Hand-over after the visit to a builder of palletizing cells

The customer equips feed mills, cement works and bottling plants. It wants a floor-standing four-axis palletizing robot arm that takes sacks, crates or whole layers from a conveyor and stacks them on pallets to either side. We should plan for 300 a year.

What the cell needs:
- 180 kg at the tool face, gripper included, out to 3,130 mm from the base's axis. The load must hang level all the way.
- At 2.0 m out, a tool face that works from 500 to 1,900 mm above the floor. It must also pick at 1.1 m out and 600 mm up.
- At least 310° of swing at the base, and 270° each way at the tool.
- A quarter turn of the base, fully loaded and fully stretched, within 2.5 s. The tool turns a load of 45 kg m² through half a turn within 1.5 s.
- Repeatability of ±0.5 mm, over two shifts a day.
- A load that stays up when the power fails.

What it must fit:
- Tool face to ISO 9409-1-125-6-M10.
- Feet within a 600 mm square on a concrete floor.
- Under 1,000 kg, and movable on truck forks of 125 x 50 mm.
- Two 12 mm air lines and 24 V signals, brought to the outer half of the arm for the gripper.
- Three-phase 380 V drives in a separate cabinet.
- Dusty halls that are hosed now and then: IP54. The cell is fenced.

The maker is a foundry and machine shop. Only one machine there takes large pieces, a long-table router, and there is no horizontal boring mill. Fitters assemble by hand with a bench press and a crane.

## Design

**What the load asks of the joints**

The payload weighs 180 x 9.81 = 1,766 N. The links are 1,250 and 1,405 mm long, with the shoulder 260 mm ahead of the base's axis and the tool 220 mm ahead of the wrist. At full stretch the payload alone asks 1,766 N x 2.65 m = 4,680 N m of the shoulder. With the arm's own weight I estimate 8,700 N m. The elbow needs 1,766 x 1.405 = 2,480 N m for the payload, and about 3,460 N m in all.

**Keeping the load level**

A driven wrist would have to hold 1,766 N x 0.22 m = 388 N m for the payload alone. That already exceeds the 385 N m of the drive that turns the tool, so a larger drive would hang at the far end of the arm. I use two passive parallelograms instead. A post on the turret, a rear link, a bell crank at the elbow and a top link carry the level out to the wrist. They also lead the moment of the tool's 220 mm offset back to the turret, so the shoulder and elbow drives do not carry it.

The top link loses leverage as the forearm rises, from 260 mm at level to 140 mm at 20° up. Its dead centre lies at 40°. The controller therefore stops the forearm at 20°, and a sleeved peg meets the top link's eye at 21°.

**Where the elbow motor goes**

A motor at the shoulder could drive the forearm through a push rod and keep 85 kg of motor and reducer off the elbow. Between full reach and the pick at 1.1 m, though, the elbow folds through about 147°. A rod parallelogram that stays 20° clear of both dead centres gives 140°. The motor therefore sits on the elbow axis, which has 170° of travel and costs the shoulder 85 x 9.81 x 1.25 = 1,040 N m.

**Carrying the arm's weight**

A size 500N cycloidal reducer is rated at 4,900 N m here, so the shoulder needs help. A counterweight 0.6 m behind it would need 4,100 / (9.81 x 0.6) = 700 kg, which breaks the mass limit. I use a spring balancer that swings on trunnions behind the shoulder. Four nests of three coil springs pull a pin 190 mm from the shoulder. At full stretch that is 22 kN on a 188 mm lever, or 4,100 N m, and less than a tenth of that with the arm upright.

About 4,600 N m remains for the drive. The worst position is with the lower arm at 30° and the forearm level: there the balancer gives only 18 kN on 182 mm, and about 4,740 N m remains. The 35 N m motor would give 35 x 157 x 0.8 = 4,400 N m, which is too little, so the shoulder gets the longer 48 N m stack with 6,030 N m. The elbow keeps the 35 N m motor.

**Base swing and tool turn**

The base turns on a hollow 320C reducer, which lets the harness rise through its centre. Pinion and centre gear have 30 and 125 teeth, which makes about 144:1 overall. I estimate the stretched, loaded arm at 2,700 kg m². A quarter turn in 2.5 s then needs 2,700 x 2π / 2.5² = 2,700 N m, against 3,100 rated. The base drive could peak at 7,800 N m, but the shoulder's main bearing limits it to 4,700 N m at full reach.

The tool needs 45 x 4π / 1.5² = 250 N m. A 42N reducer at 81:1 with a 6 N m motor is rated at 385 N m.

**Castings and what the router can reach**

Base, turret, lower arm and post are sand-cast ductile iron. Forearm, wrist, crank, links and balancer housing are A356 aluminium, which keeps the mass down. Pads and bosses have 1.5° of draft, and the arms' walls are 9 mm.

Each base swing twists the arms, and the openings in their far walls are highly stressed. I estimate ±118 MPa at the lower arm's scoops. A356 endures about 60 MPa, so that piece has to be iron. Beads cast inside thicken the rims of these openings: 10 mm high in the lower arm, 14 mm in the forearm.

Without a boring mill, seats on opposite sides need two set-ups. Each link's second side is clocked in on the first side's through bore. The pilots and dowel slots of both lower-arm hubs are cut from one side in one set-up. The reducers centre on their pilots, and each dowel enters a radial slot, so it only clocks the joint.

**Smaller pieces**

Pins, stubs, shims and bushes are turned. Pinions and centre gear are hobbed from 16MnCr5 and case-hardened. Covers and brackets are laser-cut sheet. The acetal spring guides are moulded. The springs are coiled and end-ground in the shop, then peened and preset outside.

**Pivots and stops**

Link pivots run on pairs of 32006 tapered bearings, and crank and wrist on pairs of 32012. A shim ground for each pair sets the preload.

At peak torque the shoulder's stop takes 12,000 / 0.187 = 64 kN. Its polyurethane pad of 45 x 42 mm then sees 34 MPa. At the base, a fixed stop as thick as the finger would leave about ±171°, which the brief would accept. A swinging dog lets the peg pass further, and I use it to get ±175°.

**Leads and hoses**

Eleven leads and hoses rise through a tube of 72 mm bore. About 1.1 m of loose length takes up the 175° of twist. The shoulder and base motors are fed on the turret. Everything else climbs to the elbow in two slit conduits, which close round leads that already have their plugs on. Two 12 mm air unions and a signal socket sit on a forearm bracket.

**Bought parts**

Motors with brakes and absolute encoders, reducers, bearings, seals, connectors and screws are bought.

**Assembly and service**

The base reducer goes into the base, the turret goes on top, and the tested harness is passed up the tube. Shoulder drive, post and lower arm follow, then the forearm with its drive, the wrist and the linkage. Link pins are pressed into bare castings on the bench, so no pin has to be pressed in on the robot.

The balancer comes next, before conduits and fork pockets. A jacking screw through its rear cover pushes the rod out to meet the crank pin, and does the same to free it. Backup cells are changed through a hatch with everything plugged in. Reamed holes and a pin give every axis a zero reference.

**Check against the brief**

- Payload 180 kg: to be tested. The shoulder has only 3 % in hand, 4,740 of 4,900 N m with the lower arm at 30°. As the arm's weight is an estimate, that sum must be redone with the weighed castings before release.
- Reach 3,130 mm: met. The lower arm stops 5° above level, so a forearm of 1,400 mm would end at 3,125 mm. Forearm and top link are therefore both 1,405 mm long: 260 + 1,245 + 1,405 + 220 = 3,130 mm.
- Level load: to be tested. The parallelograms keep it level by geometry, but how far links and pivots give under load is not yet known.
- Working height at 2.0 m: met, from the floor to 2,120 mm.
- Pick at 1.1 m: met, with the elbow folded 152° of its 160°.
- Swing: met, 350° at the base and 360° each way at the tool.
- Quarter turn in 2.5 s: to be tested, because the inertia is an estimate.
- Half turn of the tool in 1.5 s: to be tested. The load takes 250 of 385 N m, and the motor's own inertia comes on top.
- Repeatability, holding on the brakes and IP54: to be tested.
- Two-shift life: missed, as the forearm's openings have too little strength in hand. The life of all else is to be tested.
- Tool face: met. The threads, dowel hole and 80 mm recess follow the standard, and so does the rim, which is turned to 160 mm. A smaller blank would give 155 mm, and tools could then centre only in the recess.
- Feet: met, 530 mm square.
- Forks: met, but closely. The pockets are 138 x 63 mm inside, and their screw heads leave 128 mm of the width.
- Mass under 1,000 kg: to be weighed. The specified figure is 845 kg, and the castings may bring it to about 910 kg.
- Air and signals: met, at the forearm bracket.
- Separate 380 V cabinet: met, the arm carries no drive electronics.
- 300 a year: not shown. Every large casting queues for the one router, whose hours for each robot have yet to be added up.

I accept none of these weak spots as they stand:
- The forearm's openings see an estimated ±56 MPa against a limit of about 60, so they need a fatigue test first. A crack could drop the load, and 7 % in hand is too little for a casting, so the beads must be thickened before that test. By how much has to be worked out, as the shoulder carries the added weight.
- The hard stops bear peak torque but cannot absorb a full-speed overrun. At the base that is 0.5 x 2,700 x 2.36² = 7.5 kJ. Controller and brakes must prevent it, and the fence must not rely on the stops. The cabinet therefore has safety-rated monitoring of angle and speed, with safety-rated encoders in the motors of base, shoulder and elbow, to cut the drives while the brakes can still stop the arm. The braking angles and the heat in these holding brakes have to be measured, and may slow the swing near its ends.
- After a crash onto the forearm's upper stop with the lower arm fully back, the crank must be inspected. This stays open: either the crank's stress in such a crash is worked out and its section thickened to suit, or the customer is asked whether the inspection will do.

**Open points**

The model that follows doesn't have the forearm's thicker beads yet, and must not be released before it does. Nor may the arm run at full speed before the monitoring is set to the measured braking angles. Without either, people could be hurt. Also open are the shoulder's sum with the weighed castings, which is due before release, the router's hours and the question of the crank after a crash.

design.py (build123d, millimetres) builds the pieces and their assembly, and ends with product, the parts list, where each made piece names the folder of its shop programs. Its other words: bodies: what moves as one, the first standing still; joins: how the copies of a body hold; joints: a tree, each at 0 in the pose drawn; stops: copies that meet at the end of a range; loops: pins that close a linkage; couples: gears, screws, belts and cables; followers: pushed along until they touch; springs: their two ends; cables: drawn only; order: each copy with the way it comes from, and how far; show: about six seconds of the product at work; stands: false if it is held, hung or bolted down; mounted: what a wall, door or bench holds; pushed: stays until it is moved on; yearly: how many are made in a year; spec: the ratings, loads, sizes and flows of such a product; drives: what moves each axis; tools: tool points with their payload. Part 1 of 5:

FILE: design.py
"""Four-axis palletizing robot: 180 kg payload, 3130 mm reach, flange kept level by two parallelograms."""
import math
from bisect import bisect
from functools import cache
from itertools import accumulate
from types import SimpleNamespace as Sizes

from build123d import *


def polar(radius, angle, centre=(0, 0)):
    return (centre[0] + radius * math.cos(math.radians(angle)), centre[1] + radius * math.sin(math.radians(angle)))


def ring(circle, count, first=0, centre=(0, 0)):
    return [polar(circle / 2, first + 360 * k / count, centre) for k in range(count)]


def grid(xs, ys):
    return [(x, y) for x in xs for y in ys]


def plus(a, b):
    return (a[0] + b[0], a[1] + b[1])


def lengthened(steps, beyond, by):
    """The steps of a round piece, with all that lies beyond that z moved on."""
    return (steps[0], *[[(d, z + by * (z > beyond)) for d, z in wall] for wall in steps[1:]])


# ---- Axes, as (x, z) in the plane of the arm
SHOULDER = (260, 610)
ARM_LENGTH, FOREARM_LENGTH = 1250, 1405
ARM_ANGLE, FOREARM_ANGLE = 96, 15
REAR_LEG, FRONT_LEG = (-520, 260), (306, 260)  # short sides of the two parallelograms
TOOL_AHEAD, TOOL_BELOW, EYE_R = 220, 200, 43
ELBOW = polar(ARM_LENGTH, ARM_ANGLE, SHOULDER)
WRIST = polar(FOREARM_LENGTH, FOREARM_ANGLE, ELBOW)
POST_PIVOT, REAR_PIVOT = plus(SHOULDER, REAR_LEG), plus(ELBOW, REAR_LEG)
FRONT_PIVOT, HORN_PIVOT = plus(ELBOW, FRONT_LEG), plus(WRIST, FRONT_LEG)
J1_LIMIT, J4_LIMIT = 175, 360
ARM_LIMITS = (5, 125)  # lower arm above level: 85 forward of upright to 35 back
ELBOW_LIMITS = (-160, 10)  # forearm against the lower arm: 70 below square to 100 above
FOREARM_LIMITS = (-100, 20)  # above level: the controller's limits on J2 and J3 together; the forearm peg backs the upper one, 19 degrees short of the dead centre
# Each joint lists all the travel that it has; J3 reaches its upper end only with the lower arm leaning forward

# ---- Planes across the arm (y)
SEAT_Y, MOTOR_Y, OUTPUT_Y, HUB_Y = 30, -60, 108, 143
ARM_Y, FOREARM_Y, LINK_Y, TOP_LINK_Y, CRANK_Y, BALANCER_Y = 132, -40, 136, 153, 252, 208

# ---- Shop sizes
DRAFT, STOCK, LEAD_IN, PLAY, PRESS, BACKLASH = 1.5, 4, 0.5, 0.04, 0.04, 0.1
COARSE = {3: 0.5, 4: 0.7, 5: 0.8, 6: 1, 8: 1.25, 10: 1.5, 12: 1.75, 16: 2, 24: 3}
CLEAR = {3: 3.4, 4: 4.5, 5: 5.5, 6: 6.6, 8: 9, 10: 11, 12: 13.5, 16: 17.5}
SHEET, BEND_K = 4, 0.38
DRAIN_D, DOWEL_D, DOWEL_DEPTH, DOWEL_M6 = 9, 10, 13, 0.012
DOWEL_SLOT = (0.03, 2)  # over the dowel's size, across and along the radius: a reducer's pilot centres, and its dowel only clocks
EDGE_BREAK = 0.4  # on the free rims of cut faces and the mouths of open holes; it is cut on all of them, and drawn only round the large joint faces
CUP_PRESS, CAP_PLAY, J1_PLAY, SLIDE = 0.06, 0.15, 0.2, 0.02
RING_LEAD, RING_LEAD_ANGLE = 2.5, 30  # lead-in of a bore that a 3 mm O-ring enters

# ---- Zero references. With the lower arm upright and the forearm level, a gauge pin passes through a pair of reamed holes
# at shoulder and elbow; at J1 and J4 a gauge bridges two marks that then stand one above the other.
ZERO_D, ZERO_DEPTH, ZERO_R, ZERO_ANGLES, ZERO_ARM_ANGLE = 6, 10, 168, (3, 185), 90
ZERO_LUG, ZERO_LUG_T = (140, 178, -10, 10, 8), 16
ZERO_PIN_AT, ZERO_PIN_BOSS, BASE_ZERO_Z, FLANGE_ZERO_Z = (0, -208), (-14, 14, -221, -165, 8), 193, 45
ZERO_PIN = (-22, [(30, 0), (DOWEL_D + PRESS, 12)], [])

# ---- Base
BASE_TOP, BASE_RELIEF, BASE_WALL, BASE_FLANGE = 203, 6, 11, 30
PEDESTAL_R = (243, 223)
FOOT_HALF, FOOT_TOP, FOOT_LUG, FOOT_PAD = 265, 35, 162, 124
GUSSET_ANGLE, GUSSET = 24, [(BASE_RELIEF, 212, 284, 17), (175, 208, 224, 9)]  # z, from and to radius, width
ANCHOR_D, ANCHORS = 22, grid((-170, 170), (-232, 232)) + grid((-232, 232), (-170, 170))  # M20 anchors
FLOOR_PINS = grid((-243, 243), (-131, 131))  # for the fixture and the floor's dowels
BASE_EYES = grid((-227, 227), (-227, 227))
BOX_X, BOX_TOP, BOX_MID = -383, 161, 83
BOX_PLAN = [(-390, 135, 3), (-329, 135, 20), (-290, 110, 20), (-180, 110, 0)]  # half outline: x, y, corner radius
BOX_ROOM = [(-392, 115, 0), (-335, 115, 15), (-294, 96, 15), (-170, 96, 0)]
BOX_WINDOW = (24, 142)
FLOOR_HOLE, FLOOR_COVER_D, COVER_T, FLOOR_SCREWS = 350, 396, 2, ring(376, 6)
DOG_X, DOG_Z, DOG_HUB, DOG_HIGH, DOG_BORE, DOG_FINGER = -342, 229, 44, 23, 24, (104, 34)
DOG_PIVOT = (-16, [(DOG_BORE - 0.05, DOG_HIGH + 0.2), (DOG_HUB, 33)], [(CLEAR[10], 22), (17.5, 33)])
DOG_BLOCK, DOG_FOOT, DOG_EAR, DOG_SWING = (-31, 59, -60, 60), -56, (24, 37.1, 26), 18  # from the dog's seat; an ear's inner corner and top
DOG_BLOCK_SCREWS, DOG_SCREW_SEAT = grid((-17, 10), (-36, 36)), (20, 13)

# ---- J1: hollow cycloidal reducer, size 320C; z from the top of the base
J1_SPIGOT, J1_OUTPUT_D, J1_FLANGE, J1_FOOT, J1_FACE, J1_RATIO = 370, 330, 26, -36, 75, 35.61
J1_CASE = (-28, [(J1_SPIGOT - PLAY, -16), (J1_SPIGOT - 4.8, -12), (J1_SPIGOT - PLAY, 0), (440, J1_FLANGE), (368, 66)], [(J1_OUTPUT_D + 0.2, 0), (344.2, 40), (J1_OUTPUT_D + 0.2, 66)])
J1_OUTPUT = (J1_FOOT, [(J1_OUTPUT_D - PLAY, 0.1), (344, 39.9), (J1_OUTPUT_D - PLAY, J1_FACE)], [(100, 20), (138, 40), (130, J1_FACE)])
J1_SLEEVE = (20.1, [(137.9, 39.9), (129.9, 76), (184, 87), (110 - PLAY, 90)], [(90, 90)])
J1_CASE_SCREWS = ring(410, 16)
J1_RIB, J1_RIB_WIDE = [(183, J1_FLANGE), (219, J1_FLANGE), (190, 47), (187, 65), (183, 65)], 18  # one between each two screws
TURRET_SCREWS = [polar(150, group + 14 * k - 35) for group in (60, 180, 300) for k in range(6)]
TURRET_DOWEL = (150, 0)
J1_MODULE, J1_PINION_TEETH, CENTRE_TEETH, J1_MOTOR_ANGLE = 2, 30, 125, -120
J1_MOTOR = polar(J1_MODULE * (J1_PINION_TEETH + CENTRE_TEETH) / 2, J1_MOTOR_ANGLE)
GEAR_Z, GEAR_WIDTH, GEAR_SCREWS, GEAR_PULLERS = 290, 20, ring(162, 8), ring(210, 4, 22.5)
GEAR_BEARING, GEAR_BEARING_Z, GEAR_BEARING_FLOAT = (100, 125, 13), 316, 1  # 6820-2RS: pressed on the gear; it slides in the turret, clear of the seat's floor
CENTRE_GEAR = (0, [(J1_MODULE * (CENTRE_TEETH + 2), GEAR_WIDTH), (107, 26), (GEAR_BEARING[0] + PRESS / 2, 39)], [(110, 4), (88, 39)])
TUBE_D, TUBE_BORE, TUBE_SCREWS, TUBE_RING_Z = 84, 72, ring(122, 4, 45), 192
CABLE_TUBE = (-6, [(138, 0), (100 - PLAY, 6), (TUBE_D - 0.1, TUBE_RING_Z - 2), (TUBE_D - 4.8, TUBE_RING_Z + 2), (TUBE_D - 0.1, 205)], [(TUBE_BORE, 205)])
TUBE_GROMMET_T, TUBE_BUSHING = 8, (64, 78, 6, 12)  # the grommet seals the top; bore, flange, its height and spigot of the rounded mouth below

# ---- Harness through J1. The leads lie loose from a clamp in the base, round a loop and up the tube to its grommet:
# 1.1 m take up the 175 degrees, 160 degrees a metre. A lead is (diameter, x, y), in its clip or conduit; its way is its place in the tube.
MOTOR_LEADS = [(15, -7.5, 0), (15, 7.5, 0), (7, -18.5, 0), (7, 18.5, 0)]  # J1 and J2 power, J1 and J2 encoder
CONDUIT_LEADS = [[(15, 0, 5), (8, 0, -8), (7, 8, -4), (7, -8, -4)], [(12, 0, 6), (12, 0, -6), (8, -8, 0)]]  # J3 and J4 likewise; air, air and tool signals
MOTOR_WAYS, CONDUIT_WAYS = [(-9, -15), (9, -15), (-23, -13), (23, -13)], [[(10, 15), (19, -3), (23, 8), (6, 0)], [(-9, 16), (-8, 1), (-21, 5)]]
HARNESS_Y, HARNESS_Z = 40, 88
HARNESS_LOOP = [(-190, HARNESS_Y, 0), (-95, -45, -65), (25, -135, 0), (145, 0, 90), (72, 142, 180), (0, 70, 270)]  # x, y, heading
# The clamp's bracket stands on the back of the connector plate. The loop lets both be drawn out 200 mm with no pull on a contact.
HARNESS_BRACKET = [(-34, 0, 4), (8, 0, 4), (8, 170, 8), (83, 170, 4), (83, 196, 4), (-34, 196, 4)]
HARNESS_BRACKET_AT, HARNESS_BRACKET_SCREWS = (0, -55), [(-24, 14), (-2, 14)]
HARNESS_BRACKET_BENDS, HARNESS_CLAMP_AT = [((-34, 32), (8, 32), 90)], (HARNESS_Y, 182)

# ---- Turret
TUB_Z, EAVE_Z, DECK_Z, DECK_T, J1_MOTOR_Z = 274, 346, 372, 12, 417
TUB_R, DECK_R, SIDE_X, SIDE_Y = (223, 268), 280, 205, 290
GEAR_ROOM_R, BOLT_RING_R, PINION_ROOM = 133, 174, (38, 286, 395)
SKIRT_RIB_T, SKIRT_RIB_ANGLE = 20, 31  # four ribs tie the skirt to the bolt ring where its cone runs into the side walls
WALL_Y, RIM_Y, CHEEK_Y, FAR_CHEEK_Y = -8, -110, 62, (354, 382, 424)
CHEEK_TOP = 674
CHEEK = [(-280, EAVE_Z, 0), (-338, 462, 400), (-372, 630, 60), (-345, CHEEK_TOP + STOCK, 20), (84, CHEEK_TOP + STOCK, 12), (84, EAVE_Z, 0)]
CHEEK_POCKETS = [[(-222, 622, 20), (-222, 500, 20), (10, 500, 20), (10, 660, 20), (-166, 660, 10)], [(-272, 415, 15), (-316, 512, 15), (-238, 512, 10), (-238, 484, 10), (-92, 484, 15), (-92, 415, 15)]]
KEEL = [(TUB_Z, -236, 200, -6, 58), (EAVE_Z, -280, 240, -8, 62)]  # z, x from and to, y from and to
COWL_ROOT = [(-40, 672), (40, 692), (120, 727), *[polar(173, a, SHOULDER) for a in (115, 90, 60, 30, 0)], (408, 528), (356, 432), (294, EAVE_Z)]
COWL_LIP = [(-40, 669), (40, 689), (121, 724), *[polar(169, a, SHOULDER) for a in (115, 90, 60, 30, 0)], (384, 494), (272, 410), (110, 364)]
COWL_ROOM = [(-60, 657), (40, 679), (125, 714), *[polar(159, a, SHOULDER) for a in (115, 90, 60, 30, 0)], (375, 500), (266, 420), (60, 368)]
COWL_RUN_OUT, DRUM_R = 190, 166
COWL_RIBS = [(SHOULDER, polar(163, a, SHOULDER)) for a in (0, 45, 90)] + [((178, 390), (178, 749)), ((178, 515), (388, 515))]
RIB_T, RIB_Y = 12, -74
STOP_SHOULDER = [(30, 650, 4), (84, 650, 4), (84, 704, 6), (30, 684, 6)]  # backs the J2 stop block
ARCH = (-72, 96, DECK_Z - 6, 478)
ARCH_PLATE, ARCH_PLATE_SCREWS = (42, 114, 414, 482), [(106, 424), (106, 472)]  # keeps the leads in the arch
TURRET_EYE, TURRET_EYE_Z = (33, 12), 707
TRUNNION = (-299, 586)
FAR_CHEEK = [(-296, 384, 0), (-338, 462, 200), (-366, 650, 55), (-250, 650, 50), (-110, 410, 20), (-110, 384, 0)]
FAR_CHEEK_RIB = (-304, -282, 430, 560, 8)
# The cradle ties the far cheek to the deck's side wall and, by two ribs, to the near cheek; the fork passes under it
CRADLE = [(-278, EAVE_Z + 2, 0), (-310, 422, 8), (-250, 422, 60), (-114, 387, 2), (-114, 364, 0), (-198, 364, 0), (-198, EAVE_Z + 2, 0)]
CRADLE_POCKET, FORK_WAY = (-202, -140, 70, 255, 25), (286, 382)  # x and y from and to, corner; y and z that the fork's way begins at
DECK_HOLES = [(120, -170), (120, 170), (-168, 170)]  # for the fixture
# Inlet and outlet. J1's inlet opens above the sealed gear bearing, so fresh grease runs down the gap round the cable tube
# to the foot of the reducer, and drives the old grease up through it and the gear case to the outlet
J1_GREASE = [polar(51, -20), (-45, 110)]
# At J2 and J3 the inlet is in the lower arm's hub, over a spur gear, so the grease must cross the whole reducer to reach the outlet,
# which lies high in the motor wall and lets the air out. J3's inlet is reached through the crank with the arm leaning forward
HUB_INLET, SHOULDER_GREASE, ELBOW_GREASE = polar(82, -38), [polar(119, 112)], [(0, 119), (0, -119)]  # the elbow's lower port is a drain
DECK_CLIP, WALL_CLIP = (40, 245), (14, 498)
PEG_X, PEG_BOSS, PEG_D, PEG_SHANK, PEG_LONG, PEG_DEEP = 260, 68, 42, 34, 50, 60
STOP_PEG = (-PEG_LONG - 8, [(PEG_D, -PEG_LONG), (PEG_SHANK + PRESS, PEG_DEEP)], [])  # J1's peak torque, 30 kN here, bends it to 260 MPa
POCKET_TUBE, POCKET_LONG, POCKET_Z = (150, 75, 6, 9), 396, 334  # fork pocket: width, height, wall, corner
POCKET_SCREWS, POCKET_STRAP, ACCESS_D = grid((-117, 117), (-17, 17)), (30, 60), 18

# ---- Servo motors with brake and absolute encoder; z from the flange toward the shaft's end
BIG_SERVO = Sizes(side=176, corner=12, flange=20, long=247, cap=(98, 52), spigot=114.3, screws=ring(200, 4, 45), screw=12, shaft=(35, 79), rotor=90, key=(10, 8, 40), key_z=12, end_screw=8)
SMALL_SERVO = Sizes(side=130, corner=12, flange=12, long=150, cap=(84, 46), spigot=110, screws=ring(145, 4, 45), screw=8, shaft=(19, 40), rotor=62, key=(6, 6, 20), key_z=9, end_screw=5)
J2_SERVO = Sizes(**vars(BIG_SERVO) | {"long": 303})  # the same frame with a longer stack
PLUG_FROM_END, PLUG_REACH, ENCODER_PLUG_FROM_END, ENCODER_PLUG_REACH = 79, 142, -23, 66
POWER_PLUG, J4_PLUG, SMALL_PLUG = (44, 40, 40, 1.5), (20, 24, 17, 1), (16, 22, 12, 1)  # diameter, length, thread, pitch
WRIST_PLUGS = (-119, -93)  # heights on the J4 motor
BIG_SEAL, SMALL_SEAL = (65, 85, 10), (35, 52, 7)  # bore, outside, width
SEAL_Z, SEAL_CORE = 6, 66
BIG_SEAL_WASHER, SMALL_SEAL_WASHER = (8.7, 14, 1), (5.7, 10, 1)  # keep grease out of the pinions' bores
J1_PINION = (5, [(65, 26), (52, 105), (J1_MODULE * (J1_PINION_TEETH + 2), 128)], [(35, 55), (43, 61), (35, 79), (9, 119), (15, 128)])
ARM_PINION = (5, [(65, 26), (52, 100), (22.5, 138), (30, 158)], [(35, 55), (43, 61), (35, 79), (9, 158)])
WRIST_PINION = (5, [(35, 37), (28, 40), (24, 42), (15, 55), (20, 65)], [(19, 30), (26, 34), (19, 40), (5.5, 65)])  # the hub steps down clear of the hob

# ---- Solid cycloidal reducers: size 500N at J2 and J3, 42N at J4; z from the housing's seat
BIG_RV = Sizes(spigot=284, seat=25, outside=325, flange=30, end=70, output=245, back=-52, face=OUTPUT_Y - SEAT_Y, hollow=(56, 14), module=1.5, teeth=(18, 54), pins=52, gears=(50, 66), crank=30,
               screw=12, case_screws=ring(304, 16), output_screw=16, dowel=(-110, 0), dowel_d=10, cord=3,
               output_screws=[polar(r, group + a) for group in (0, 120, 240) for r, a in ((104, -18), (104, 0), (104, 18), (80, -11), (80, 11))])
SMALL_RV = Sizes(spigot=128, seat=5, outside=159, flange=36, end=36, output=120, back=-3, face=52, hollow=(38, 29), module=1, teeth=(18, 36), pins=40, gears=(36, 44), crank=10,
                 screw=6, case_screws=ring(141, 12), output_screw=10, dowel=(50, 0), dowel_d=6, cord=1.5,
                 output_screws=[polar(51, group + a) for group in (0, 120, 240) for a in (-16, 16)])
REDUCER_ROOM_R, REDUCER_FACE_D, MOTOR_WALL = 137, 350, 32  # housing of a size 500N reducer

# ---- Hard stops. They bear the drives' peak torque and catch an arm that is jogged or let down onto them; from full speed
# the controller's limits and the brakes stop it first. Buffers and pegs are renewed after a crash.
STOP = Sizes(inner=164, outer=209, wide=122, foot=22, post=30, high=78)
STOP_R, STOP_ANGLES, STOP_SLOT = (STOP.inner + STOP.outer) / 2, (180, 0), (68, STOP.wide + 0.2)
STOP_SCREWS, STOP_PAD, STOP_RUN = (-45, 45), (STOP.outer - STOP.inner, 42, 20), 1  # degrees from the end of the range to the pad
STOP_LUGS = [(0, STOP_ANGLES[0] - ARM_LIMITS[1], -1), (0, STOP_ANGLES[0] - ARM_LIMITS[0], 1), (ARM_LENGTH, STOP_ANGLES[1] + ELBOW_LIMITS[0], -1)]  # joint, the block's angle, the lug's side
LUG, LUG_Y, LUG_HOLES = [(163, 0), (210, 0), (186, 52), (143, 52)], 66, [(186, 13), (172, 39)]  # along the radius, and back from the face that strikes
LUG_ROOT, LUG_ROOT_Y = [(112, 2), (206, 2), (183, 50), (112, 86), (80, 56)], (108, 150)
FOREARM_PEG_Y, FOREARM_PEG_D, FOREARM_PEG_BOSS, FOREARM_PEG_RIB = 42, 45, 38, (20, 70, 6)  # the rib ties the boss to the near wall
FOREARM_PEG = (-80, [(FOREARM_PEG_D + CUP_PRESS, 0), (50, 70), (PEG_SHANK + 0.8, 70 + PEG_LONG)], [])
FRONT_LEG_R, FRONT_LEG_ANGLE = math.hypot(*FRONT_LEG), math.degrees(math.atan2(FRONT_LEG[1], FRONT_LEG[0]))
FOREARM_PEG_AT = polar(FRONT_LEG_R, FRONT_LEG_ANGLE - FOREARM_LIMITS[1] - STOP_RUN - math.degrees((EYE_R + PEG_D / 2) / FRONT_LEG_R))

# ---- Lower arm; rows: x along, front and rear edge, far and near face, fullness
ARM_ROWS = [(-160, -152, 166, -42, 20, 6), (60, -140, 171, -44, 20, 6), (125, -128, 176, -62, 20, 6), (250, -111, 184, -122, 20, 6), (400, -93, 188, -150, 20, 6), (625, -77, 189, -130, 20, 6),
            (875, -81, 183, -86, 20, 6), (1040, -99, 172, -76, 20, 6), (1150, -122, 164, -62, 20, 6), (1402, -148, 156, -46, 20, 6)]
ARM_ENDS, ARM_WALL, ARM_PAD_R = (160, 152), 9, 140
ARM_WINDOWS, ARM_WINDOW = [(378, 42), (882, 49)], (122, 84, 24)
ARM_RECESS = (123, 200, 55)  # radius round the screws, reach along the arm, radius there
ARM_BEAD = (26, 10)  # width and height, inside the wall round each scoop's mouth
ARM_TIES = [plus(middle, (along, 30)) for middle in ARM_WINDOWS for along in (-30, 30)]  # in the far wall
ARM_REST = (395, 50), 150, 130, 30  # a flat on the far side that the casting lies on
ARM_PIN_R, ARM_PIN_ANGLE, ARM_PIN_Y, ARM_PIN_BOSS = 190, 98, 188, 36  # the balancer's crank pin; its long lever spares J2's main bearing
ARM_PIN = polar(ARM_PIN_R, ARM_PIN_ANGLE)
ARM_EAR, ARM_EAR_Y = [(130, 76, 6), (206, 28, 6)], (122, 172)  # it carries the pin; half outline, along the pin's radius

# ---- Forearm; rows: x along, lower and upper edge, far and near face, fullness
FOREARM_ROWS = [(30, -163, 164, -64, 64, 5), (140, -124, 160, -64, 64, 5), (186, -107, 157, -64, 64, 5), (233, -92, 154, -63, 63, 5), (327, -71, 147, -61, 61, 5), (420, -62, 140, -60, 60, 5), (607, -57, 124, -56, 56, 5),
                (887, -56, 101, -51, 51, 5), (1167, -57, 84, -46, 46, 5), (1300, -60, 76, -44, 44, 5), (1395, -67, 69, -43, 43, 5)]
FOREARM_WALL, FOREARM_DRUM, FOREARM_RECESS_R, TIP_R = 9, (172, 70), 159, 72
FOREARM_WINDOWS, FOREARM_WINDOW = [(510, 36), (780, 27), (1160, 14)], (90, 50, 24)  # core holes on the far side
FOREARM_BEAD = (26, 14)  # width and height, inside the wall round each core hole
FOREARM_HOLES = [(1135, 8), (1150, 24)]  # for the fixture, behind the air bracket
USER_BOSSES, USER_BOSS_TOP = (305, 372), 172
ELBOW_RIBS, ELBOW_RIB, PORT_BOSS = grid((-80, 80), (-120, 120)), (10, 48, 3), (17, 4)  # in the motor's recess; radius and height of a grease port's boss
STOP_BOSS, STOP_BOSS_DEEP = (176, 214, -85, 85, 10), 28  # round the J3 stop's slot
ELBOW_EAR, ELBOW_PLATE_SCREWS = (16, 48, 160, 206), [(28, 177), (36, 195)]
ELBOW_PLATE = [(24, 207, 8), (12, 169, 8), (42, 150, 8), (103, 152, 8), (136, 186, 8), (126, 240, 0), (126, 280, 6), (56, 280, 6), (56, 240, 0)]
ELBOW_PLATE_BENDS = [((56, 256), (126, 256), -40)]
ELBOW_CLIPS, ELBOW_CLIP_ANGLE = [(83, 207), (93, 189)], 30
LEAD_BRACKET, LEAD_BRACKET_X, LEAD_BRACKET_BENDS = (-40, 40, 0, 194), 105, [((-40, 26), (40, 26), 90)]  # beside the J3 motor; its power lead is tied to it
LEAD_BRACKET_SCREWS, LEAD_TIES = [(-25, 9), (25, 9)], grid((-20, 20), (152, 184))
BRACKET_PAD, BRACKET_PAD_TOP = (1008, 1100), 101
AIR_BRACKET = [(1257, -56, 5), (1257, 12, 5), (1159, 12, 0), (1159, 30, 0), (1104, 98, 0), (1104, 168, 5), (1004, 168, 5), (1004, 98, 0), (1074, 30, 0), (1074, 16, 0), (988, 16, 5), (988, -14, 5), (1023, -14, 3), (1023, -56, 5)]
AIR_BRACKET_BENDS = [((1066, -56), (1066, 16), 90), ((1004, 104), (1104, 104), -70), ((1074, 26), (1159, 26), -20)]
AIR_BRACKET_SCREWS, AIR_UNIONS, AIR_CLIPS = [(1024, 148), (1084, 148)], [(1039, -1), (1039, -39)], [(1185, -20), (1213, -20)]
UNION_THREAD, UNION_HOLE, UNION_HEX, UNION_REACH, TOOL_SOCKET = 20, 20.5, 24, 30, (1003, 1)
CONDUIT_D, CLIP_WIDTH, CLIP_T = 30, 14, 1.5  # the conduits' bore is 25
WIDE_CLIP, GUIDE_CLIP, SMALL_CLIP, MOTOR_CLIP, HARNESS_CLAMP = (60, 30, 72), (62, 32, 74), (16, 8, 34), (46, 15, 58), (56, 48, 68)  # inside width and height, screw centres

# ---- Wrist body
WRIST_PARTING, WRIST_NEAR, HORN_Y, EAR_Y, WRIST_PLATE_Y = 88, -92, (74, 114), 31, -102
POT_TOP, POT_FLOOR, POT_BOTTOM = 53, -100, -120
POT = [(91, POT_TOP + 8, 3), (91, -76, 20), (140, POT_BOTTOM - 5.5, 16), (298, POT_BOTTOM - 5.5, 16), (319, -100, 20), (319, POT_TOP + 8, 3)]
POT_ROOM, POT_ROOM_NEAR = [(108, POT_TOP + 40, 0), (108, -68, 10), (142, POT_FLOOR - 2, 6), (296, POT_FLOOR - 2, 5), (303, -92, 5), (303, POT_TOP + 40, 0)], -78
HORN = [(-20, 56, 6), (150, 134, 420), (284, 288, 6), (340, 254, 6), (316, 112, 200), (318, 30, 20), (250, -64, 20), (-10, -64, 6)]
HORN_POCKETS = [[(36, 72), (104, 66), (104, 104)], [(116, 66), (182, 66), (232, 158), (182, 158), (116, 112)], [(196, 66), (303, 66), (302, 120), (308, 158), (246, 158)],
                [(194, 170), (238, 170), (268, 226), (256, 240)], [(252, 170), (310, 170), (317, 210), (278, 218)]]
HORN_POCKET_DEPTH, HORN_BACK_POCKET, EAR_POCKET = 14, (112, 262, -48, 36), (48, 62)
WRIST_PLATE_PAD, WRIST_WINDOW = (96, 200, -42, 48), (130, 168, -24, 36)
GROMMET_X, GROMMET_HOLE = 142, 16  # plate and keeper meet on the slit grommets, so the J4 leads go in with their plugs on
WRIST_PLATE = [(GROMMET_X, -42, 0), (GROMMET_X, 48, 0), (96, 48, 4), (96, 26, 0), (56, 26, 4), (56, -22, 4), (96, -22, 0), (96, -42, 4)]
GROMMET_KEEPER = [(200, -42, 4), (200, 48, 4), (GROMMET_X, 48, 0), (GROMMET_X, -42, 0)]
WRIST_PLATE_SCREWS, WRIST_CLIPS = grid((121, 177), (-32, 38)), [(65, 2), (84, 2)]
GROMMET = (-2, [(21, 0), (GROMMET_HOLE, SHEET), (21, SHEET + 2)], [(8, SHEET + 2)])
WRIST_USER_HOLES, WRIST_USER_PAD, EYE_NUB = grid((230, 264), (0, -76)), (-11, 45, -9, 9, 6), (-9, 9, 34, 49, 4)
WRIST_HOLES = [(130, 76), (290, 76), (268, 180)]  # for the fixture
POT_DRAIN = (149, -98)
WRIST_FAR, J4_INLET, J4_OUTLET = WRIST_PARTING + 4, (202, 56, -111), (300, 62)  # inner end of the inlet; angle and height on the flange's rim
LID, LID_SCREWS = (97, 313, -87, 72), grid((102, 308), (-50, 45))
FLANGE_R, TOOL_RECESS_Z = 80, 72
TOOL_FLANGE = (37, [(2 * FLANGE_R, 80)], [(SMALL_RV.output, SMALL_RV.face), (0, TOOL_RECESS_Z), (80, 80)])  # tool side to ISO 9409-1-125-6-M10
TOOL_HOLES, TOOL_DOWEL = ring(125, 6, 30), polar(62.5, 60)
FLANGE_SCREW_SEAT = (17.5, 14)

# ---- Levelling linkage
EYE_WIDTH, EYE_CORE, HOST_WIDTH, EYE_GAP, LINK_T = 56, 42, 50, 3, 42
REAR_LINK_WIDTH, REAR_LINK_BOW, TOP_LINK_WIDTH = 75, 49, 56
REAR_LINK_PADS = [(x, round(4 * REAR_LINK_BOW * x * (ARM_LENGTH - x) / ARM_LENGTH ** 2)) for x in (80, 350, 630, 910)]
TOP_LINK_PADS = [(x, 0) for x in (260, 550, 840, 1130)]
PIVOT_BEARING, PIVOT_SEAL, PIVOT_NUT, PIVOT_SEAT = (30, 55, 17), (40, 55, 7), (30, 44, 10.7, 1.5), 25  # 32006; a GUK nut locks itself, and a socket drives it from its face
PIVOT_BEARING_Z = (61, 84)  # from under the pin's head
LINK_PIN = (-6, [(56, 0), (30 + PRESS, HOST_WIDTH - 1), (30, 99), (27.6, 102), (30, 113)], [])
CRANK_EXTRA = 30  # the crank's pin seats and hub are this much longer than the others
LONG_LINK_PIN = lengthened(LINK_PIN, 0, CRANK_EXTRA)
PIVOT_SPACER = (HOST_WIDTH, [(PIVOT_SEAL[0], PIVOT_BEARING_Z[0])], [(30.1, PIVOT_BEARING_Z[0])])
# Each shim is ground to the measured gap between its pair of cones, less 0.03 for preload; it is drawn at its nominal length
PIVOT_SHIM = (78, [(37, PIVOT_BEARING_Z[1])], [(30.1, PIVOT_BEARING_Z[1])])
PIVOT_CAP, PIVOT_CAP_SCREWS = (101.2, [(55 - CAP_PLAY, 109), (82, 117)], [(49, 114), (0, 117)]), ring(69, 4, 45)
HUB_BEARING, HUB_SEAL, HUB_NUT, HUB_SEATS, HUB_WIDTH = (60, 95, 23), (72, 95, 10), (60, 80, 15.4, 2), (35, 40), 100  # 32012, GUK nut; seats on the seal's and the cap's side
HUB_START, HUB_BEARING_Z, STUB_FLANGE, STUB_PILOT, HUB_CORE = 21, (33, 81), 18, 50, 82  # from the stub's seat
STUB = (-4, [(STUB_PILOT - PLAY, 0), (130, STUB_FLANGE), (HUB_SEAL[0], 33), (60, 101), (57, 105), (60, 121)], [(32, 121)])
STUB_SCREWS = ring(104, 8, 22.5)
HUB_SHIM = (56, [(69, HUB_BEARING_Z[1])], [(60.1, HUB_BEARING_Z[1])])
HUB_CAP, HUB_CAP_SCREWS = (109.2, [(95 - CAP_PLAY, 121), (134, 127)], [(86, 123), (0, 127)]), ring(116, 6, 45)
CRANK_STUB, CRANK_SHIM = [lengthened(steps, HUB_SHIM[0], CRANK_EXTRA) for steps in (STUB, HUB_SHIM)]
CRANK_HUB_WIDTH, CRANK_PIN_SEAT = HUB_WIDTH + CRANK_EXTRA, HOST_WIDTH + CRANK_EXTRA
CRANK_T, CRANK_HUB_R, CRANK_BOSS = 72, 69, (-407, 231)
CRANK_PADS = [((-194, 231), -6, 16), ((-208, 108), -27, 34)]  # place, angle, width
CRANK = [(-524, 290, 10), (-70, 226, 2000), (304, 282, 10), (330, 246, 10), (2, -28, 10), (-540, 241, 10)]
CRANK_WINDOW = [(-372, 226, 15), (-60, 210, 2400), (226, 228, 15), (-4, 32, 60)]
CRANK_POCKETS = [[(-460, 258, 8), (-345, 242, 10), (-345, 172, 10), (-464, 231, 8)], [(238, 250, 7), (258, 252, 7), (262, 216, 10), (230, 188, 7), (214, 204, 7), (238, 228, 10)]]  # on the far side
CRANK_POCKET_DEPTH, CRANK_BLEND = 34, 14
CRANK_BRACKET, CRANK_BRACKET_SCREWS = (161, 247, 230, 392), [(182, 244), (226, 244)]
CRANK_BRACKET_BENDS, CRANK_CLIP = [((161, 340), (247, 340), 90)], (204, 374)
POST_PARTING, POST_FOOT_T = 58, 23
POST_FOOT, POST_COLUMN, POST_NECK = (-83, 68), (-43, 38, -38), -95  # x from the pivot; the column's top; the head's foot
POST_GUSSET = [(-80, -176, 0), (-76, -140, 0), (-38, -22, 0), (-30, -22, 0), (-30, -176, 0)]
POST_SCREWS, POST_DOWELS, POST_DOWEL = grid((-62, 54), (8, 34)), [(-38, 36), (30, 36)], (16, 40)  # the dowels alone bear the stop's twist of 3300 N m

# ---- Spring balancer; x from the trunnions toward the arm
LOBES, LOBE_R, CAN_WALL, CAN_WAIST = grid((-68, 68), (-64, 64)), 73, 8, 110
CAN_REAR, CAN_FRONT, CAN_END, CAN_NOSE_R, CAN_BOSS = -195, 270, 22, 36, (38, 142)
CAN_FLANGE, CAN_FLANGE_T, CAN_COVER_T, CAN_SCREWS = (-144, 144, -139, 139), 18, 10, grid((-129, 0, 129), (-125, 125))
JACK_PLUG = (16, 10, 1.5)  # thread, length, pitch. In its place a jacking screw pushes the rod out, to fit the crank pin or to free it.
CAN_FOOT, CAN_FOOT_LONG = (-125, -95, -148, -110), 112
CAN_HOLES = [(-120, 0), (70, 0), (210, 0)]  # for the fixture, and the housing breathes through them
ROD_D, ROD_BUSH_D, ROD_THREAD, ROD_PITCH, PISTON_X, PISTON_T, PISTON_GAP = 32, 44, 20, 1.5, -159, 20, 5
ROD_CORE, ROD_WIPER, ROD_GREASE_X, ROD_COLLAR = ROD_BUSH_D - 2 * STOCK, (ROD_D, 40, 4), 278, (58, 288)
PISTON_BORE, PISTON_FLOOR, ROD_NUT = 58, (-153, -133), (ROD_THREAD, 30, 20)  # the hub is a cup, which sinks the nut between the springs
PISTON_HUB = (PISTON_X - PISTON_T - 5, [(76, PISTON_X - PISTON_T), (PISTON_BORE + CUP_PRESS, PISTON_X), (PISTON_BORE - 2, PISTON_FLOOR[1])], [(44, PISTON_FLOOR[0]), (ROD_THREAD + 0.2, PISTON_FLOOR[1])])
# Eye and nut are each drawn against a shoulder with 200 N m, or 60 kN. The rod is held by its flats for the eye, and turns in the hub until the nut is tight.
BALANCER_ROD = (-179, [(ROD_THREAD, PISTON_FLOOR[0]), (17.7, PISTON_FLOOR[0] + 4), (ROD_THREAD - PLAY, PISTON_FLOOR[1]), (ROD_D - PLAY, 297), (17.7, 301), (ROD_THREAD, 321)], [])
ROD_FLATS = Sizes(across=27, long=30, at=-105)
ROD_BUSH = (CAN_FRONT - 40, [(ROD_BUSH_D + 2 * PRESS, CAN_FRONT), ROD_COLLAR],  # off the robot the eye rests on its collar, and the cover bears nothing
            [(ROD_D + 0.12, ROD_GREASE_X - 2), (ROD_D + 3, ROD_GREASE_X + 2), (ROD_D + 0.12, ROD_COLLAR[1] - ROD_WIPER[2]), (ROD_WIPER[1], ROD_COLLAR[1])])
# Four nests of three springs pull 13 kN with the arm upright and 22 kN, or 4100 N m, with it fully forward: 770 MPa at most, and a range of 290 to 330 MPa
# over the whole stroke of 187. Their ends are ground and bear on steel; the middle one is wound left-handed.
# They are shot-peened; their presetting has no step of its own
SPRING_WIRE = "EN 10270-2 FDSiCr"  # oil-tempered; each spring gives its wire's least tensile strength in MPa
SEAT_WASHER_T = 2
OUTER_SPRING = Sizes(wire=11, strength=1620, outer=124, coils=14.5, free=660, start=PISTON_X, end=CAN_FRONT - CAN_END - SEAT_WASHER_T)
# A guide cup at each end of a nest centres the springs, and its two sleeves stand between them. Half of their length at most is unguided, too little to buckle.
GUIDE = Sizes(sleeves=[(101, 94), (75, 68)], floor=3, long=106, draft=0.5, lead=4)
MIDDLE_SPRING = Sizes(wire=8, strength=1710, outer=92, coils=19.5, free=665, start=PISTON_X + GUIDE.floor + SEAT_WASHER_T, end=OUTER_SPRING.end - GUIDE.floor)
INNER_SPRING = Sizes(wire=5.5, strength=1800, outer=66, coils=28.5, free=695, start=MIDDLE_SPRING.start, end=MIDDLE_SPRING.end)
SPRING_SEAT, SPRING_SPIGOT = (36, 20), 10  # rings that centre the cups
OUTER_WASHER, MIDDLE_WASHER = [(spring.outer - 2 * spring.wire, spring.outer, SEAT_WASHER_T) for spring in (OUTER_SPRING, MIDDLE_SPRING)]
INNER_WASHER = (SPRING_SEAT[0] + 1, INNER_SPRING.outer, SEAT_WASHER_T)
ROD_BEARING, ROD_EYE_R, ROD_EYE_T, ROD_EYE_NECK, ROD_EYE_THREAD = (35, 72, 28), 48, 34, 42, 27  # sealed spherical roller bearing BS2-2207-2RS
ROD_BEARING_Z = BALANCER_Y - ARM_PIN_Y - ROD_BEARING[2] / 2
ROD_SPACER = (0, [(43, ROD_BEARING_Z)], [(ROD_BEARING[0] + 0.1, ROD_BEARING_Z)])
CRANK_PIN = (-37, [(ROD_BEARING[0] - 0.01, ROD_BEARING_Z + ROD_BEARING[2]), (43, 43)], [(CLEAR[12], 43)])
TRUNNION_D, TRUNNION_BUSH_D, TRUNNION_SEAT, TRUNNION_CORE = 40, 47, 24, 34
TRUNNION_SEAL, TRUNNION_MOUTH, TRUNNION_GREASE_Z = (TRUNNION_D, TRUNNION_BUSH_D, 4), BALANCER_Y - CAN_BOSS[1] - WALL_Y, 88  # from the cap's seat
TRUNNION_FLOOR = TRUNNION_MOUTH + TRUNNION_SEAT
TRUNNION_PIN = (0, [(TRUNNION_D - 0.02, TRUNNION_FLOOR - 0.5)], [])
TRUNNION_BUSH = (TRUNNION_MOUTH + TRUNNION_SEAL[2], [(TRUNNION_BUSH_D + 2 * PRESS, TRUNNION_FLOOR)],
                 [(TRUNNION_D + 0.15, TRUNNION_GREASE_Z - 1.5), (TRUNNION_D + 2, TRUNNION_GREASE_Z + 1.5), (TRUNNION_D + 0.15, TRUNNION_FLOOR)])
TRUNNION_CAP, TRUNNION_CAP_FLAT, TRUNNION_CAP_SCREWS, TRUNNION_PIN_SCREWS = (-12, [(126, 0)], []), 57, ring(104, 6, 30), ring(24, 3, 90)
BALANCER_PIN = polar(ARM_PIN_R, ARM_ANGLE + ARM_PIN_ANGLE, SHOULDER)
BALANCER_SPAN = math.dist(TRUNNION, BALANCER_PIN)
BALANCER_ANGLE = math.degrees(math.atan2(BALANCER_PIN[1] - TRUNNION[1], BALANCER_PIN[0] - TRUNNION[0]))

# ---- Connector plate and battery board
PANEL, GASKET_T, PANEL_SCREWS = (-131, 131, -75, 75), 4, grid((-122, 20, 122), (-67, 67))
PLATE_SPACER, TOOTHED_WASHER = (5.3, 8, 2.8), (5.3, 10, 0.6)
SOCKETS, SOCKET_CUTOUT, SOCKET_DEPTH, SOCKET_SCREWS = [(-88, 0), (-34, 0)], (35, 86), 20, grid((-16, 16), (-51.5, 51.5))  # size 16B bulkhead housings
PANEL_UNIONS, EARTH_STUD = [(12, 42), (12, 10)], (26, -11)
EARTH_BOSS, EARTH_POINT = (-335, -313, -50, -30), (-335, -40, 35)  # inside the box
LUG_T, LUG_LONG = 1, 20
BOARD_PLUG, CELL_HOLDERS, HOLDER_PEGS = (0, -36), [(-25, 28), (-25, 7)], [(2.75, 6), (49.23, -6)]
BOARD, BOARD_T, BOARD_AT, BOARD_HOLES, STANDOFF_LONG = (68, 100), 1.6, (78, 0), grid((-29, 29), (-45, 45)), 30
# The cells face a hatch in the plate, and are changed through it with everything plugged in.
HATCH, BATTERY_COVER, BATTERY_COVER_SCREWS = (66, 76, 4), (86, 116, 5), [(0, -49), (0, 49)]


def side(at, y, angle=0):
    """A frame in the arm's plane: X at that angle above level, Z toward the motors' side."""
    return Pos(at[0], y, at[1]) * Rot(90, 0, 0) * Rot(0, 0, angle)


OVER = Rot(180, 0, 0)
PANEL_SEAT = Plane((BOX_X, 0, BOX_MID), (0, -1, 0), (-1, 0, 0)).location
EARTH_SEAT = Plane(EARTH_POINT, (0, -1, 0), (-1, 0, 0)).location


# ======== Sketches

ABOVE, BELOW = (Align.CENTER, Align.CENTER, Align.MIN), (Align.CENTER, Align.CENTER, Align.MAX)


def outline(corners):
    """A polygon through (x, y) or (x, y, corner radius)."""
    points = [c[:2] for c in corners]
    clockwise = sum(a[0] * b[1] - a[1] * b[0] for a, b in zip(points, points[1:] + points[:1])) < 0
    with BuildSketch() as shape:
        Polygon(*(points[::-1] if clockwise else points), align=None)
        for x, y, *radius in corners:
            if any(radius):
                fillet(shape.vertices().sort_by_distance((x, y))[0], radius[0])
    return shape.sketch


def oblong(x0, x1, y0, y1, radius=0):
    return outline([(x0, y0, radius), (x1, y0, radius), (x1, y1, radius), (x0, y1, radius)])


def window(at, long, wide, radius):
    return oblong(at[0] - long / 2, at[0] + long / 2, at[1] - wide / 2, at[1] + wide / 2, radius)


def disc(radius, at=(0, 0)):
    with BuildSketch() as shape:
        with Locations(at):
            Circle(radius)
    return shape.sketch


def slot_outline(long, wide, angle):
    with BuildSketch() as shape:
        SlotOverall(long, wide, rotation=angle)
    return shape.sketch


def both_sides(half):
    return outline(half + [(x, -y, r) for x, y, r in reversed(half)])


def tooth_gaps(module, teeth):
    """What the hob takes from a blank: 20 degree involutes, a tooth on +X."""
    pitch_r, pressure = module * teeth / 2, math.radians(20)
    base_r, root_r, out_r = pitch_r * math.cos(pressure), pitch_r - 1.25 * module, pitch_r + 1.1 * module

    def half_gap(r):
        roll = math.acos(min(base_r / r, 1))
        return math.degrees(math.pi / 2 / teeth + BACKLASH / 2 / pitch_r - math.tan(pressure) + pressure + math.tan(roll) - roll)

    low = max(base_r, root_r)
    radii = [low + (out_r - low) * k / 4 for k in range(5)]
    with BuildSketch() as gap:
        with BuildLine():
            for way in (1, -1):
                Spline(*[polar(r, way * half_gap(r)) for r in radii])
                if root_r < low:
                    Line(polar(root_r, way * half_gap(low)), polar(low, way * half_gap(low)))
            Line(polar(root_r, half_gap(low)), polar(root_r, -half_gap(low)))
            Polyline(polar(out_r, half_gap(out_r)), (out_r + module, 0), polar(out_r, -half_gap(out_r)))
        make_face()
    return [Rot(0, 0, (k + 0.5) * 360 / teeth) * gap.face() for k in range(teeth)]


def stepped(start, steps, inside=False, lead=LEAD_IN):
    """The (radius, z) line of the steps (diameter, end), with a lead-in on every edge that stands out, but for screw holes."""
    way, points = -1 if inside else 1, []
    for k, (d, end) in enumerate(steps):
        r = d / 2
        for z, along, other in ((start, 1, k - 1), (end, -1, k + 1)):
            drop = way * (r - steps[other][0] / 2) if 0 <= other < len(steps) else math.inf
            points += [(r - way * lead, z), (r, z + along * lead)][::along] if d > 14 * inside and drop > 2 * lead else [(r, z)]
        start = end
    return points


def turned(start, outside, inside):
    """Half section of a round piece about Z."""
    bore = [p for p in stepped(start, inside or [(0, outside[-1][1])], inside=True)]
    return Plane.XZ * outline(stepped(start, outside) + bore[::-1])


# ======== Cast shapes


def drafted(shape, above, below=0, edge=0, on=Plane.XY):
    """A pad that tapers both ways from its parting plane, with rounded edges."""
    with BuildPart() as pad:
        for height in (above, -below):
            if height:
                half = Solid.extrude(shape.face(), (0, 0, height))
                walls = [f for f in half.faces() if abs(f.normal_at().Z) < 0.5]
                half = half.draft(walls, Plane.XY, math.copysign(DRAFT, height))
                add(half.fillet(edge, half.faces().sort_by(Axis.Z)[-(height > 0)].edges()) if edge else half)
    return on * pad.part


def cross_section(x, y0, y1, z0, z1, fullness, slope):
    """A rounded section across X, widest on the parting plane z = 0, both halves leaning in by the draft."""
    y, half, edges = (y0 + y1) / 2, (y1 - y0) / 2, []
    for high in (z1, z0):
        lean = min(slope * abs(high), 0.6 * half)
        turns = [k * math.pi / 400 for k in range(401)]
        rise = [abs(math.sin(t)) ** (2 / fullness) if 0 < k < 400 else 0 for k, t in enumerate(turns)]
        fine = [(y + (half - lean * r) * math.copysign(abs(math.cos(t)) ** (2 / fullness), math.cos(t)), r) for t, r in zip(turns, rise)]
        run = [0, *accumulate(math.hypot((b[0] - a[0]) / half, b[1] - a[1]) for a, b in zip(fine, fine[1:]))]
        spots = [(bisect(run, s := run[-1] * k / 16) - 1, s) for k in range(1, 16)]
        between = [[u + (v - u) * (s - run[i]) / (run[i + 1] - run[i]) for u, v in zip(fine[i], fine[i + 1])] for i, s in spots]
        points = [Vector(x, across, high * r) for across, r in (fine[0], *between, fine[-1])]
        ways = [Vector(0, -lean, way * high) * (run[-1] / 16) for way in (1, -1)]
        edges.append(Edge.make_spline(points, ways, parameters=list(range(17)), scale=False))
    return Wire(edges)


def round_end(row, radius):
    """Rows that close a limb round its joint axis."""
    x, y0, y1, z0, z1, fullness = row
    y = (y0 + y1) / 2
    parts = [(f, 1 - 1.3 * (1 - f) ** 4) for f in (0.12, 0.2, 0.3, 0.4, 0.5, 0.6, 0.7, 0.8, 0.87, 0.93, 0.97, 0.99, 1)]
    return [(x + radius * (1 - math.sqrt(1 - f * f)), y + (y0 - y) * f, y + (y1 - y) * f, z0 * deep, z1 * deep, fullness) for f, deep in parts]

def evened(rows, count):
    """Rows at even steps on smooth curves through the given ones."""
    steps = [math.hypot(b[0] - a[0], max(abs(v - u) for u, v in zip(a[1:5], b[1:5]))) for a, b in zip(rows, rows[1:])]
    rates = [[(v - u) / h for u, v in zip(a, b)] for a, b, h in zip(rows, rows[1:], steps)]
    slopes = [rates[0], *([2 * p * q / (p + q) if p * q > 0 else 0 for p, q in zip(a, b)] for a, b in zip(rates, rates[1:])), rates[-1]]
    out = []
    for i in range(count):
        s, k = i * sum(steps) / (count - 1), 0
        while k < len(steps) - 1 and s > steps[k]:
            s, k = s - steps[k], k + 1
        t, h = s / steps[k], steps[k]
        out.append([(1 + 2 * t) * (1 - t) ** 2 * a + t * (1 - t) ** 2 * h * p + t * t * (3 - 2 * t) * b + t * t * (t - 1) * h * q for a, b, p, q in zip(rows[k], rows[k + 1], slopes[k], slopes[k + 1])])
    return out


def limb(rows, count, wall=0, ends=None):
    """A smooth limb lofted along X through rows; with a wall, the room inside it."""
    rows = [(x, y0 + wall, y1 - wall, z0 + wall, z1 - wall, fullness) for x, y0, y1, z0, z1, fullness in rows]
    if ends:
        rows = round_end(rows[0], ends[0]) + rows[1:-1] + round_end(rows[-1], -ends[1])[::-1]
    rows = evened(rows, count)
    near = [(rows[max(k - 1, 0)], rows[min(k + 1, count - 1)]) for k in range(count)]
    steep = [min(math.hypot(1, max(abs(b[1] - a[1]), abs(b[2] - a[2])) / (b[0] - a[0])), 4) for a, b in near]
    return Solid.make_loft([cross_section(*row, math.tan(math.radians(2 * DRAFT)) * s) for row, s in zip(rows, steep)])


def beads(room, mouths, bead, end):
    """Pads on the far wall of a limb's room, below z = end; the mouths that pierce them leave a bead round each."""
    (wide, high), low = bead, math.floor(room.bounding_box().min.Z) - 1
    with BuildPart() as pads:
        for mouth in mouths:
            add(drafted(Face(mouth.wire().offset_2d(wide)), end - low, on=top(low)))
        add(Pos(0, 0, high) * room, mode=Mode.SUBTRACT)
    return pads.part


# ======== Machined features. Each starts from the face "on" and enters itself on the operation sheet; machined() cuts them from the piece.

OPERATIONS, CHIPS = [], []


def machined():
    add(CHIPS, mode=Mode.SUBTRACT, clean=False)
    CHIPS.clear()


def top(z, at=(0, 0)):
    return Plane((*at, z), (1, 0, 0), (0, 0, 1))


def under(z, at=(0, 0)):
    return Plane((*at, z), (1, 0, 0), (0, 0, -1))


def near(y, at=(0, 0)):
    return Plane((at[0], y, at[1]), (1, 0, 0), (0, -1, 0))


def far(y, at=(0, 0)):
    return Plane((at[0], y, at[1]), (1, 0, 0), (0, 1, 0))


def radial(radius, angle, z):
    """The face of a hole that runs toward the Z axis."""
    return Plane((*polar(radius, angle), z), (0, 0, 1), (*polar(1, angle), 0))


def flipped(points):
    """A pattern as it lies on an under or far face."""
    return [(u, -v) for u, v in points]


def sink(on, points, profile):
    cutter = Solid.revolve(Face(Wire.make_polygon([(r, 0, z) for r, z in profile])), 360, Axis.Z)
    CHIPS.extend(on.location * Pos(*p) * cutter for p in points)


def faced(name, on, d, points=((0, 0),), inner=0, stock=STOCK):
    """A round face or spot face."""
    sink(on, points, [(0, 0), (d / 2, 0), (d / 2, stock + 1), (0, stock + 1)])
    OPERATIONS.append(Sizes(kind="face", name=name, on=on, points=points, d=d, inner=inner, stock=stock))


def broken_rim(name, on, radius, rise=0):
    """The edge break round a faced boss, whose draft has narrowed it over that rise."""
    r = radius - rise * math.tan(math.radians(DRAFT))
    sink(on, [(0, 0)], [(r - 2 * EDGE_BREAK, EDGE_BREAK), (r + EDGE_BREAK, EDGE_BREAK), (r + EDGE_BREAK, -2 * EDGE_BREAK)])
    OPERATIONS.append(Sizes(kind="round_rim", name=name, on=on, points=[(0, 0)], r=r))


def skimmed(name, on, long, wide, points=((0, 0),), stock=STOCK):
    """An oblong flat."""
    CHIPS.extend(Solid.extrude((on * window(p, long, wide, 10)).face(), on.z_dir * (stock + 1)) for p in points)
    OPERATIONS.append(Sizes(kind="flat", name=name, on=on, points=points, long=long, wide=wide, stock=stock))


def bored(name, on, steps, points=((0, 0),), cored=0, ring_lead=0):
    """A stepped seat (diameter, depth), with a lead-in at each mouth; that of the last step is ring_lead long if an O-ring enters it."""
    leads = [(LEAD_IN, LEAD_IN)] * len(steps)
    if ring_lead:
        leads[-1] = (ring_lead * math.tan(math.radians(RING_LEAD_ANGLE)), ring_lead)
    profile, mouth = [(0, 0)], 0
    for (d, depth), (wide, long) in zip(steps, leads):
        profile += [(d / 2 + wide, -mouth), (d / 2, -mouth - long), (d / 2, -depth)]
        mouth = depth
    sink(on, points, profile + [(0, -mouth)])
    OPERATIONS.append(Sizes(kind="bore", name=name, on=on, points=points, steps=steps, cored=cored, leads=leads))


def drilled(name, on, points, d, depth, counterbore=None, ream=False, pilot=None):
    """pilot: the twist drill that goes before a large reamer."""
    mouth = [(counterbore[0] / 2, 0), (counterbore[0] / 2, -counterbore[1]), (d / 2, -counterbore[1])] if counterbore else [(d / 2, 0)]
    tip = [(pilot / 2, -depth), (0, -depth - 0.3 * pilot)] if pilot else [(0, -depth - 0.18 * d)]
    sink(on, points, [(0, 0), *mouth, (d / 2, -depth), *tip])
    OPERATIONS.append(Sizes(kind="hole", name=name, on=on, points=points, d=d, depth=depth, counterbore=counterbore, ream=ream, pilot=pilot))


def dowel_slot(name, on, at, d, depth):
    """A slot with a lead-in, which points at the joint's axis."""
    (wide, long), angle = [d + over for over in DOWEL_SLOT], math.degrees(math.atan2(at[1], at[0]))
    mouth, neck, floor = [on * Pos(*at, -z) * slot_outline(long + 2 * lead, wide + 2 * lead, angle) for z, lead in ((0, LEAD_IN), (LEAD_IN, 0), (depth, 0))]
    CHIPS.append(Solid.make_loft([mouth.wire(), neck.wire()], ruled=True).fuse(Solid.extrude(floor.face(), on.z_dir * (depth - LEAD_IN))))
    OPERATIONS.append(Sizes(kind="slot", name=name, on=on, points=[at], wide=wide, depth=depth, wire=floor.wire()))


def tapped(name, on, points, d, depth, pitch=None, drill_depth=None):
    pitch = pitch or COARSE[d]
    core, drill_depth = round(d - pitch - 0.01, 1), drill_depth or depth + 3 * pitch
    sink(on, points, [(0, 0), (d / 2, 0), (d / 2, -depth), (core / 2, -depth), (core / 2, -drill_depth), (0, -drill_depth - 0.18 * core)])
    OPERATIONS.append(Sizes(kind="thread", name=name, on=on, points=points, d=d, depth=depth, pitch=pitch, core=core, drill_depth=drill_depth))


def motor_seat(name, on, servo, seal, wall, thread, cored=0, drill_depth=None):
    """The servo's standard flange: spigot, shaft seal and four screws."""
    bored(f"{name} spigot and seal", on, [(servo.spigot, 5), (seal[1], SEAL_Z + seal[2]), (seal[0] + 6, wall + 1)], cored=cored)
    tapped(f"{name} screws", on, servo.screws, servo.screw, thread, drill_depth=drill_depth)


def bearing_seats(name, faces, boss_d, bearing, depths, width, cored=0):
    """Two seats back to back, with a shoulder between the cups."""
    for on, depth, shoulder in zip(faces, depths, ([(bearing[1] - 7, width - depths[1] + 1)], [])):
        faced(f"{name} face", on, boss_d + 6, inner=cored)
        bored(f"{name} bearing seat", on, [(bearing[1] - CUP_PRESS, depth)] + shoulder, cored=cored)


# ======== Sheet metal. A bend is (start, end, angle); what lies to the left of its line folds up.


def bend_frame(bend):
    """X along the bend, at the start of its zone; the zone's width; the height of its axis."""
    (x0, y0), (x1, y1), angle = bend
    zone = math.radians(abs(angle)) * SHEET * (1 + BEND_K)
    return Pos(x0, y0) * Rot(0, 0, math.degrees(math.atan2(y1 - y0, x1 - x0))) * Pos(0, -zone / 2), zone, 2 * SHEET if angle > 0 else -SHEET


def flap(bend):
    """Where the flat beyond a bend comes to lie."""
    frame, zone, axis = bend_frame(bend)
    return frame * Pos(0, 0, axis) * Rot(bend[2], 0, 0) * Pos(0, -zone, -axis) * frame.inverse()


def folded(blank, bends):
    for bend in bends:
        (frame, zone, axis), long = bend_frame(bend), math.dist(*bend[:2])
        halves = blank.cut(frame * Pos(-0.5, 0, -1) * Solid.make_box(long + 1, zone, SHEET + 2)).solids()
        stays, moves = sorted(halves, key=lambda half: half.distance_to((frame * Pos(long / 2, -0.1, 1)).position))
        edge = Face(Wire.make_polygon([(0, 0, 0), (long, 0, 0), (long, 0, SHEET), (0, 0, SHEET)]))
        curve = Solid.revolve(edge, abs(bend[2]), Axis((0, 0, axis), (bend[2], 0, 0)))
        blank = stays.fuse(frame * curve, flap(bend) * moves)
    return blank


def clip_screws(clips, clip, angle):
    return [polar(way * clip[2] / 2, angle, at) for at in clips for way in (-1, 1)]


# ======== Base


def base_skin():
    floor = top(BASE_RELIEF)
    with BuildPart() as gusset:
        loft([top(z) * oblong(r0, r1, -wide / 2, wide / 2, 3) for z, r0, r1, wide in GUSSET])
    with BuildPart() as skin:
        with Locations(floor):
            Cone(*PEDESTAL_R, BASE_TOP + STOCK - BASE_RELIEF, align=ABOVE)
        with PolarLocations(0, 4):
            add(drafted(oblong(*[FOOT_HALF - FOOT_LUG, FOOT_HALF] * 2, 18), FOOT_TOP + 2 - BASE_RELIEF, 0, 4, floor))
            add(drafted(oblong(*[FOOT_HALF - FOOT_PAD, FOOT_HALF] * 2, 18), 0, BASE_RELIEF + STOCK, 0, floor))
        for angle in (GUSSET_ANGLE, -GUSSET_ANGLE):
            with PolarLocations(0, 4, angle):
                add(gusset.part)
        add(drafted(both_sides([(x, y, r and max(r, 14)) for x, y, r in BOX_PLAN]), BOX_TOP - BASE_RELIEF, 0, 5, floor))
        add(drafted(oblong(*DOG_BLOCK, 4), DOG_Z + DOG_FOOT + 2 - BOX_TOP + 2, 0, 0, top(BOX_TOP - 2, (DOG_X, 0))))
    return skin.part


def base_room(past=1):
    """The hollow of pedestal and connector box, with the flat seat of the gasket."""
    low, high, bore = BASE_RELIEF + BASE_WALL + 1, BASE_TOP - BASE_FLANGE, J1_SPIGOT / 2 - STOCK
    with BuildPart() as room:
        revolve(Plane.XZ * outline([(0, BASE_RELIEF - past), (FLOOR_HOLE / 2 - past / 10, BASE_RELIEF - past), (FLOOR_HOLE / 2, BASE_RELIEF), (FLOOR_HOLE / 2, low), (PEDESTAL_R[0] - BASE_WALL - 1, low, 8),
                                    (PEDESTAL_R[1] - BASE_WALL + 3, high, 8), (bore, high), (bore, BASE_TOP + STOCK), (bore - past / 10, BASE_TOP + STOCK + past), (0, BASE_TOP + STOCK + past)]), Axis.Z)
        extrude(top(BOX_WINDOW[0]) * both_sides(BOX_ROOM), BOX_WINDOW[1] - BOX_WINDOW[0])
        extrude(top(BOX_WINDOW[0]) * oblong(*EARTH_BOSS, 3), 20, mode=Mode.SUBTRACT)
        extrude(top(BASE_RELIEF) * oblong(BOX_X - 30, BOX_X, -145, 145), BOX_TOP)
    return room.part
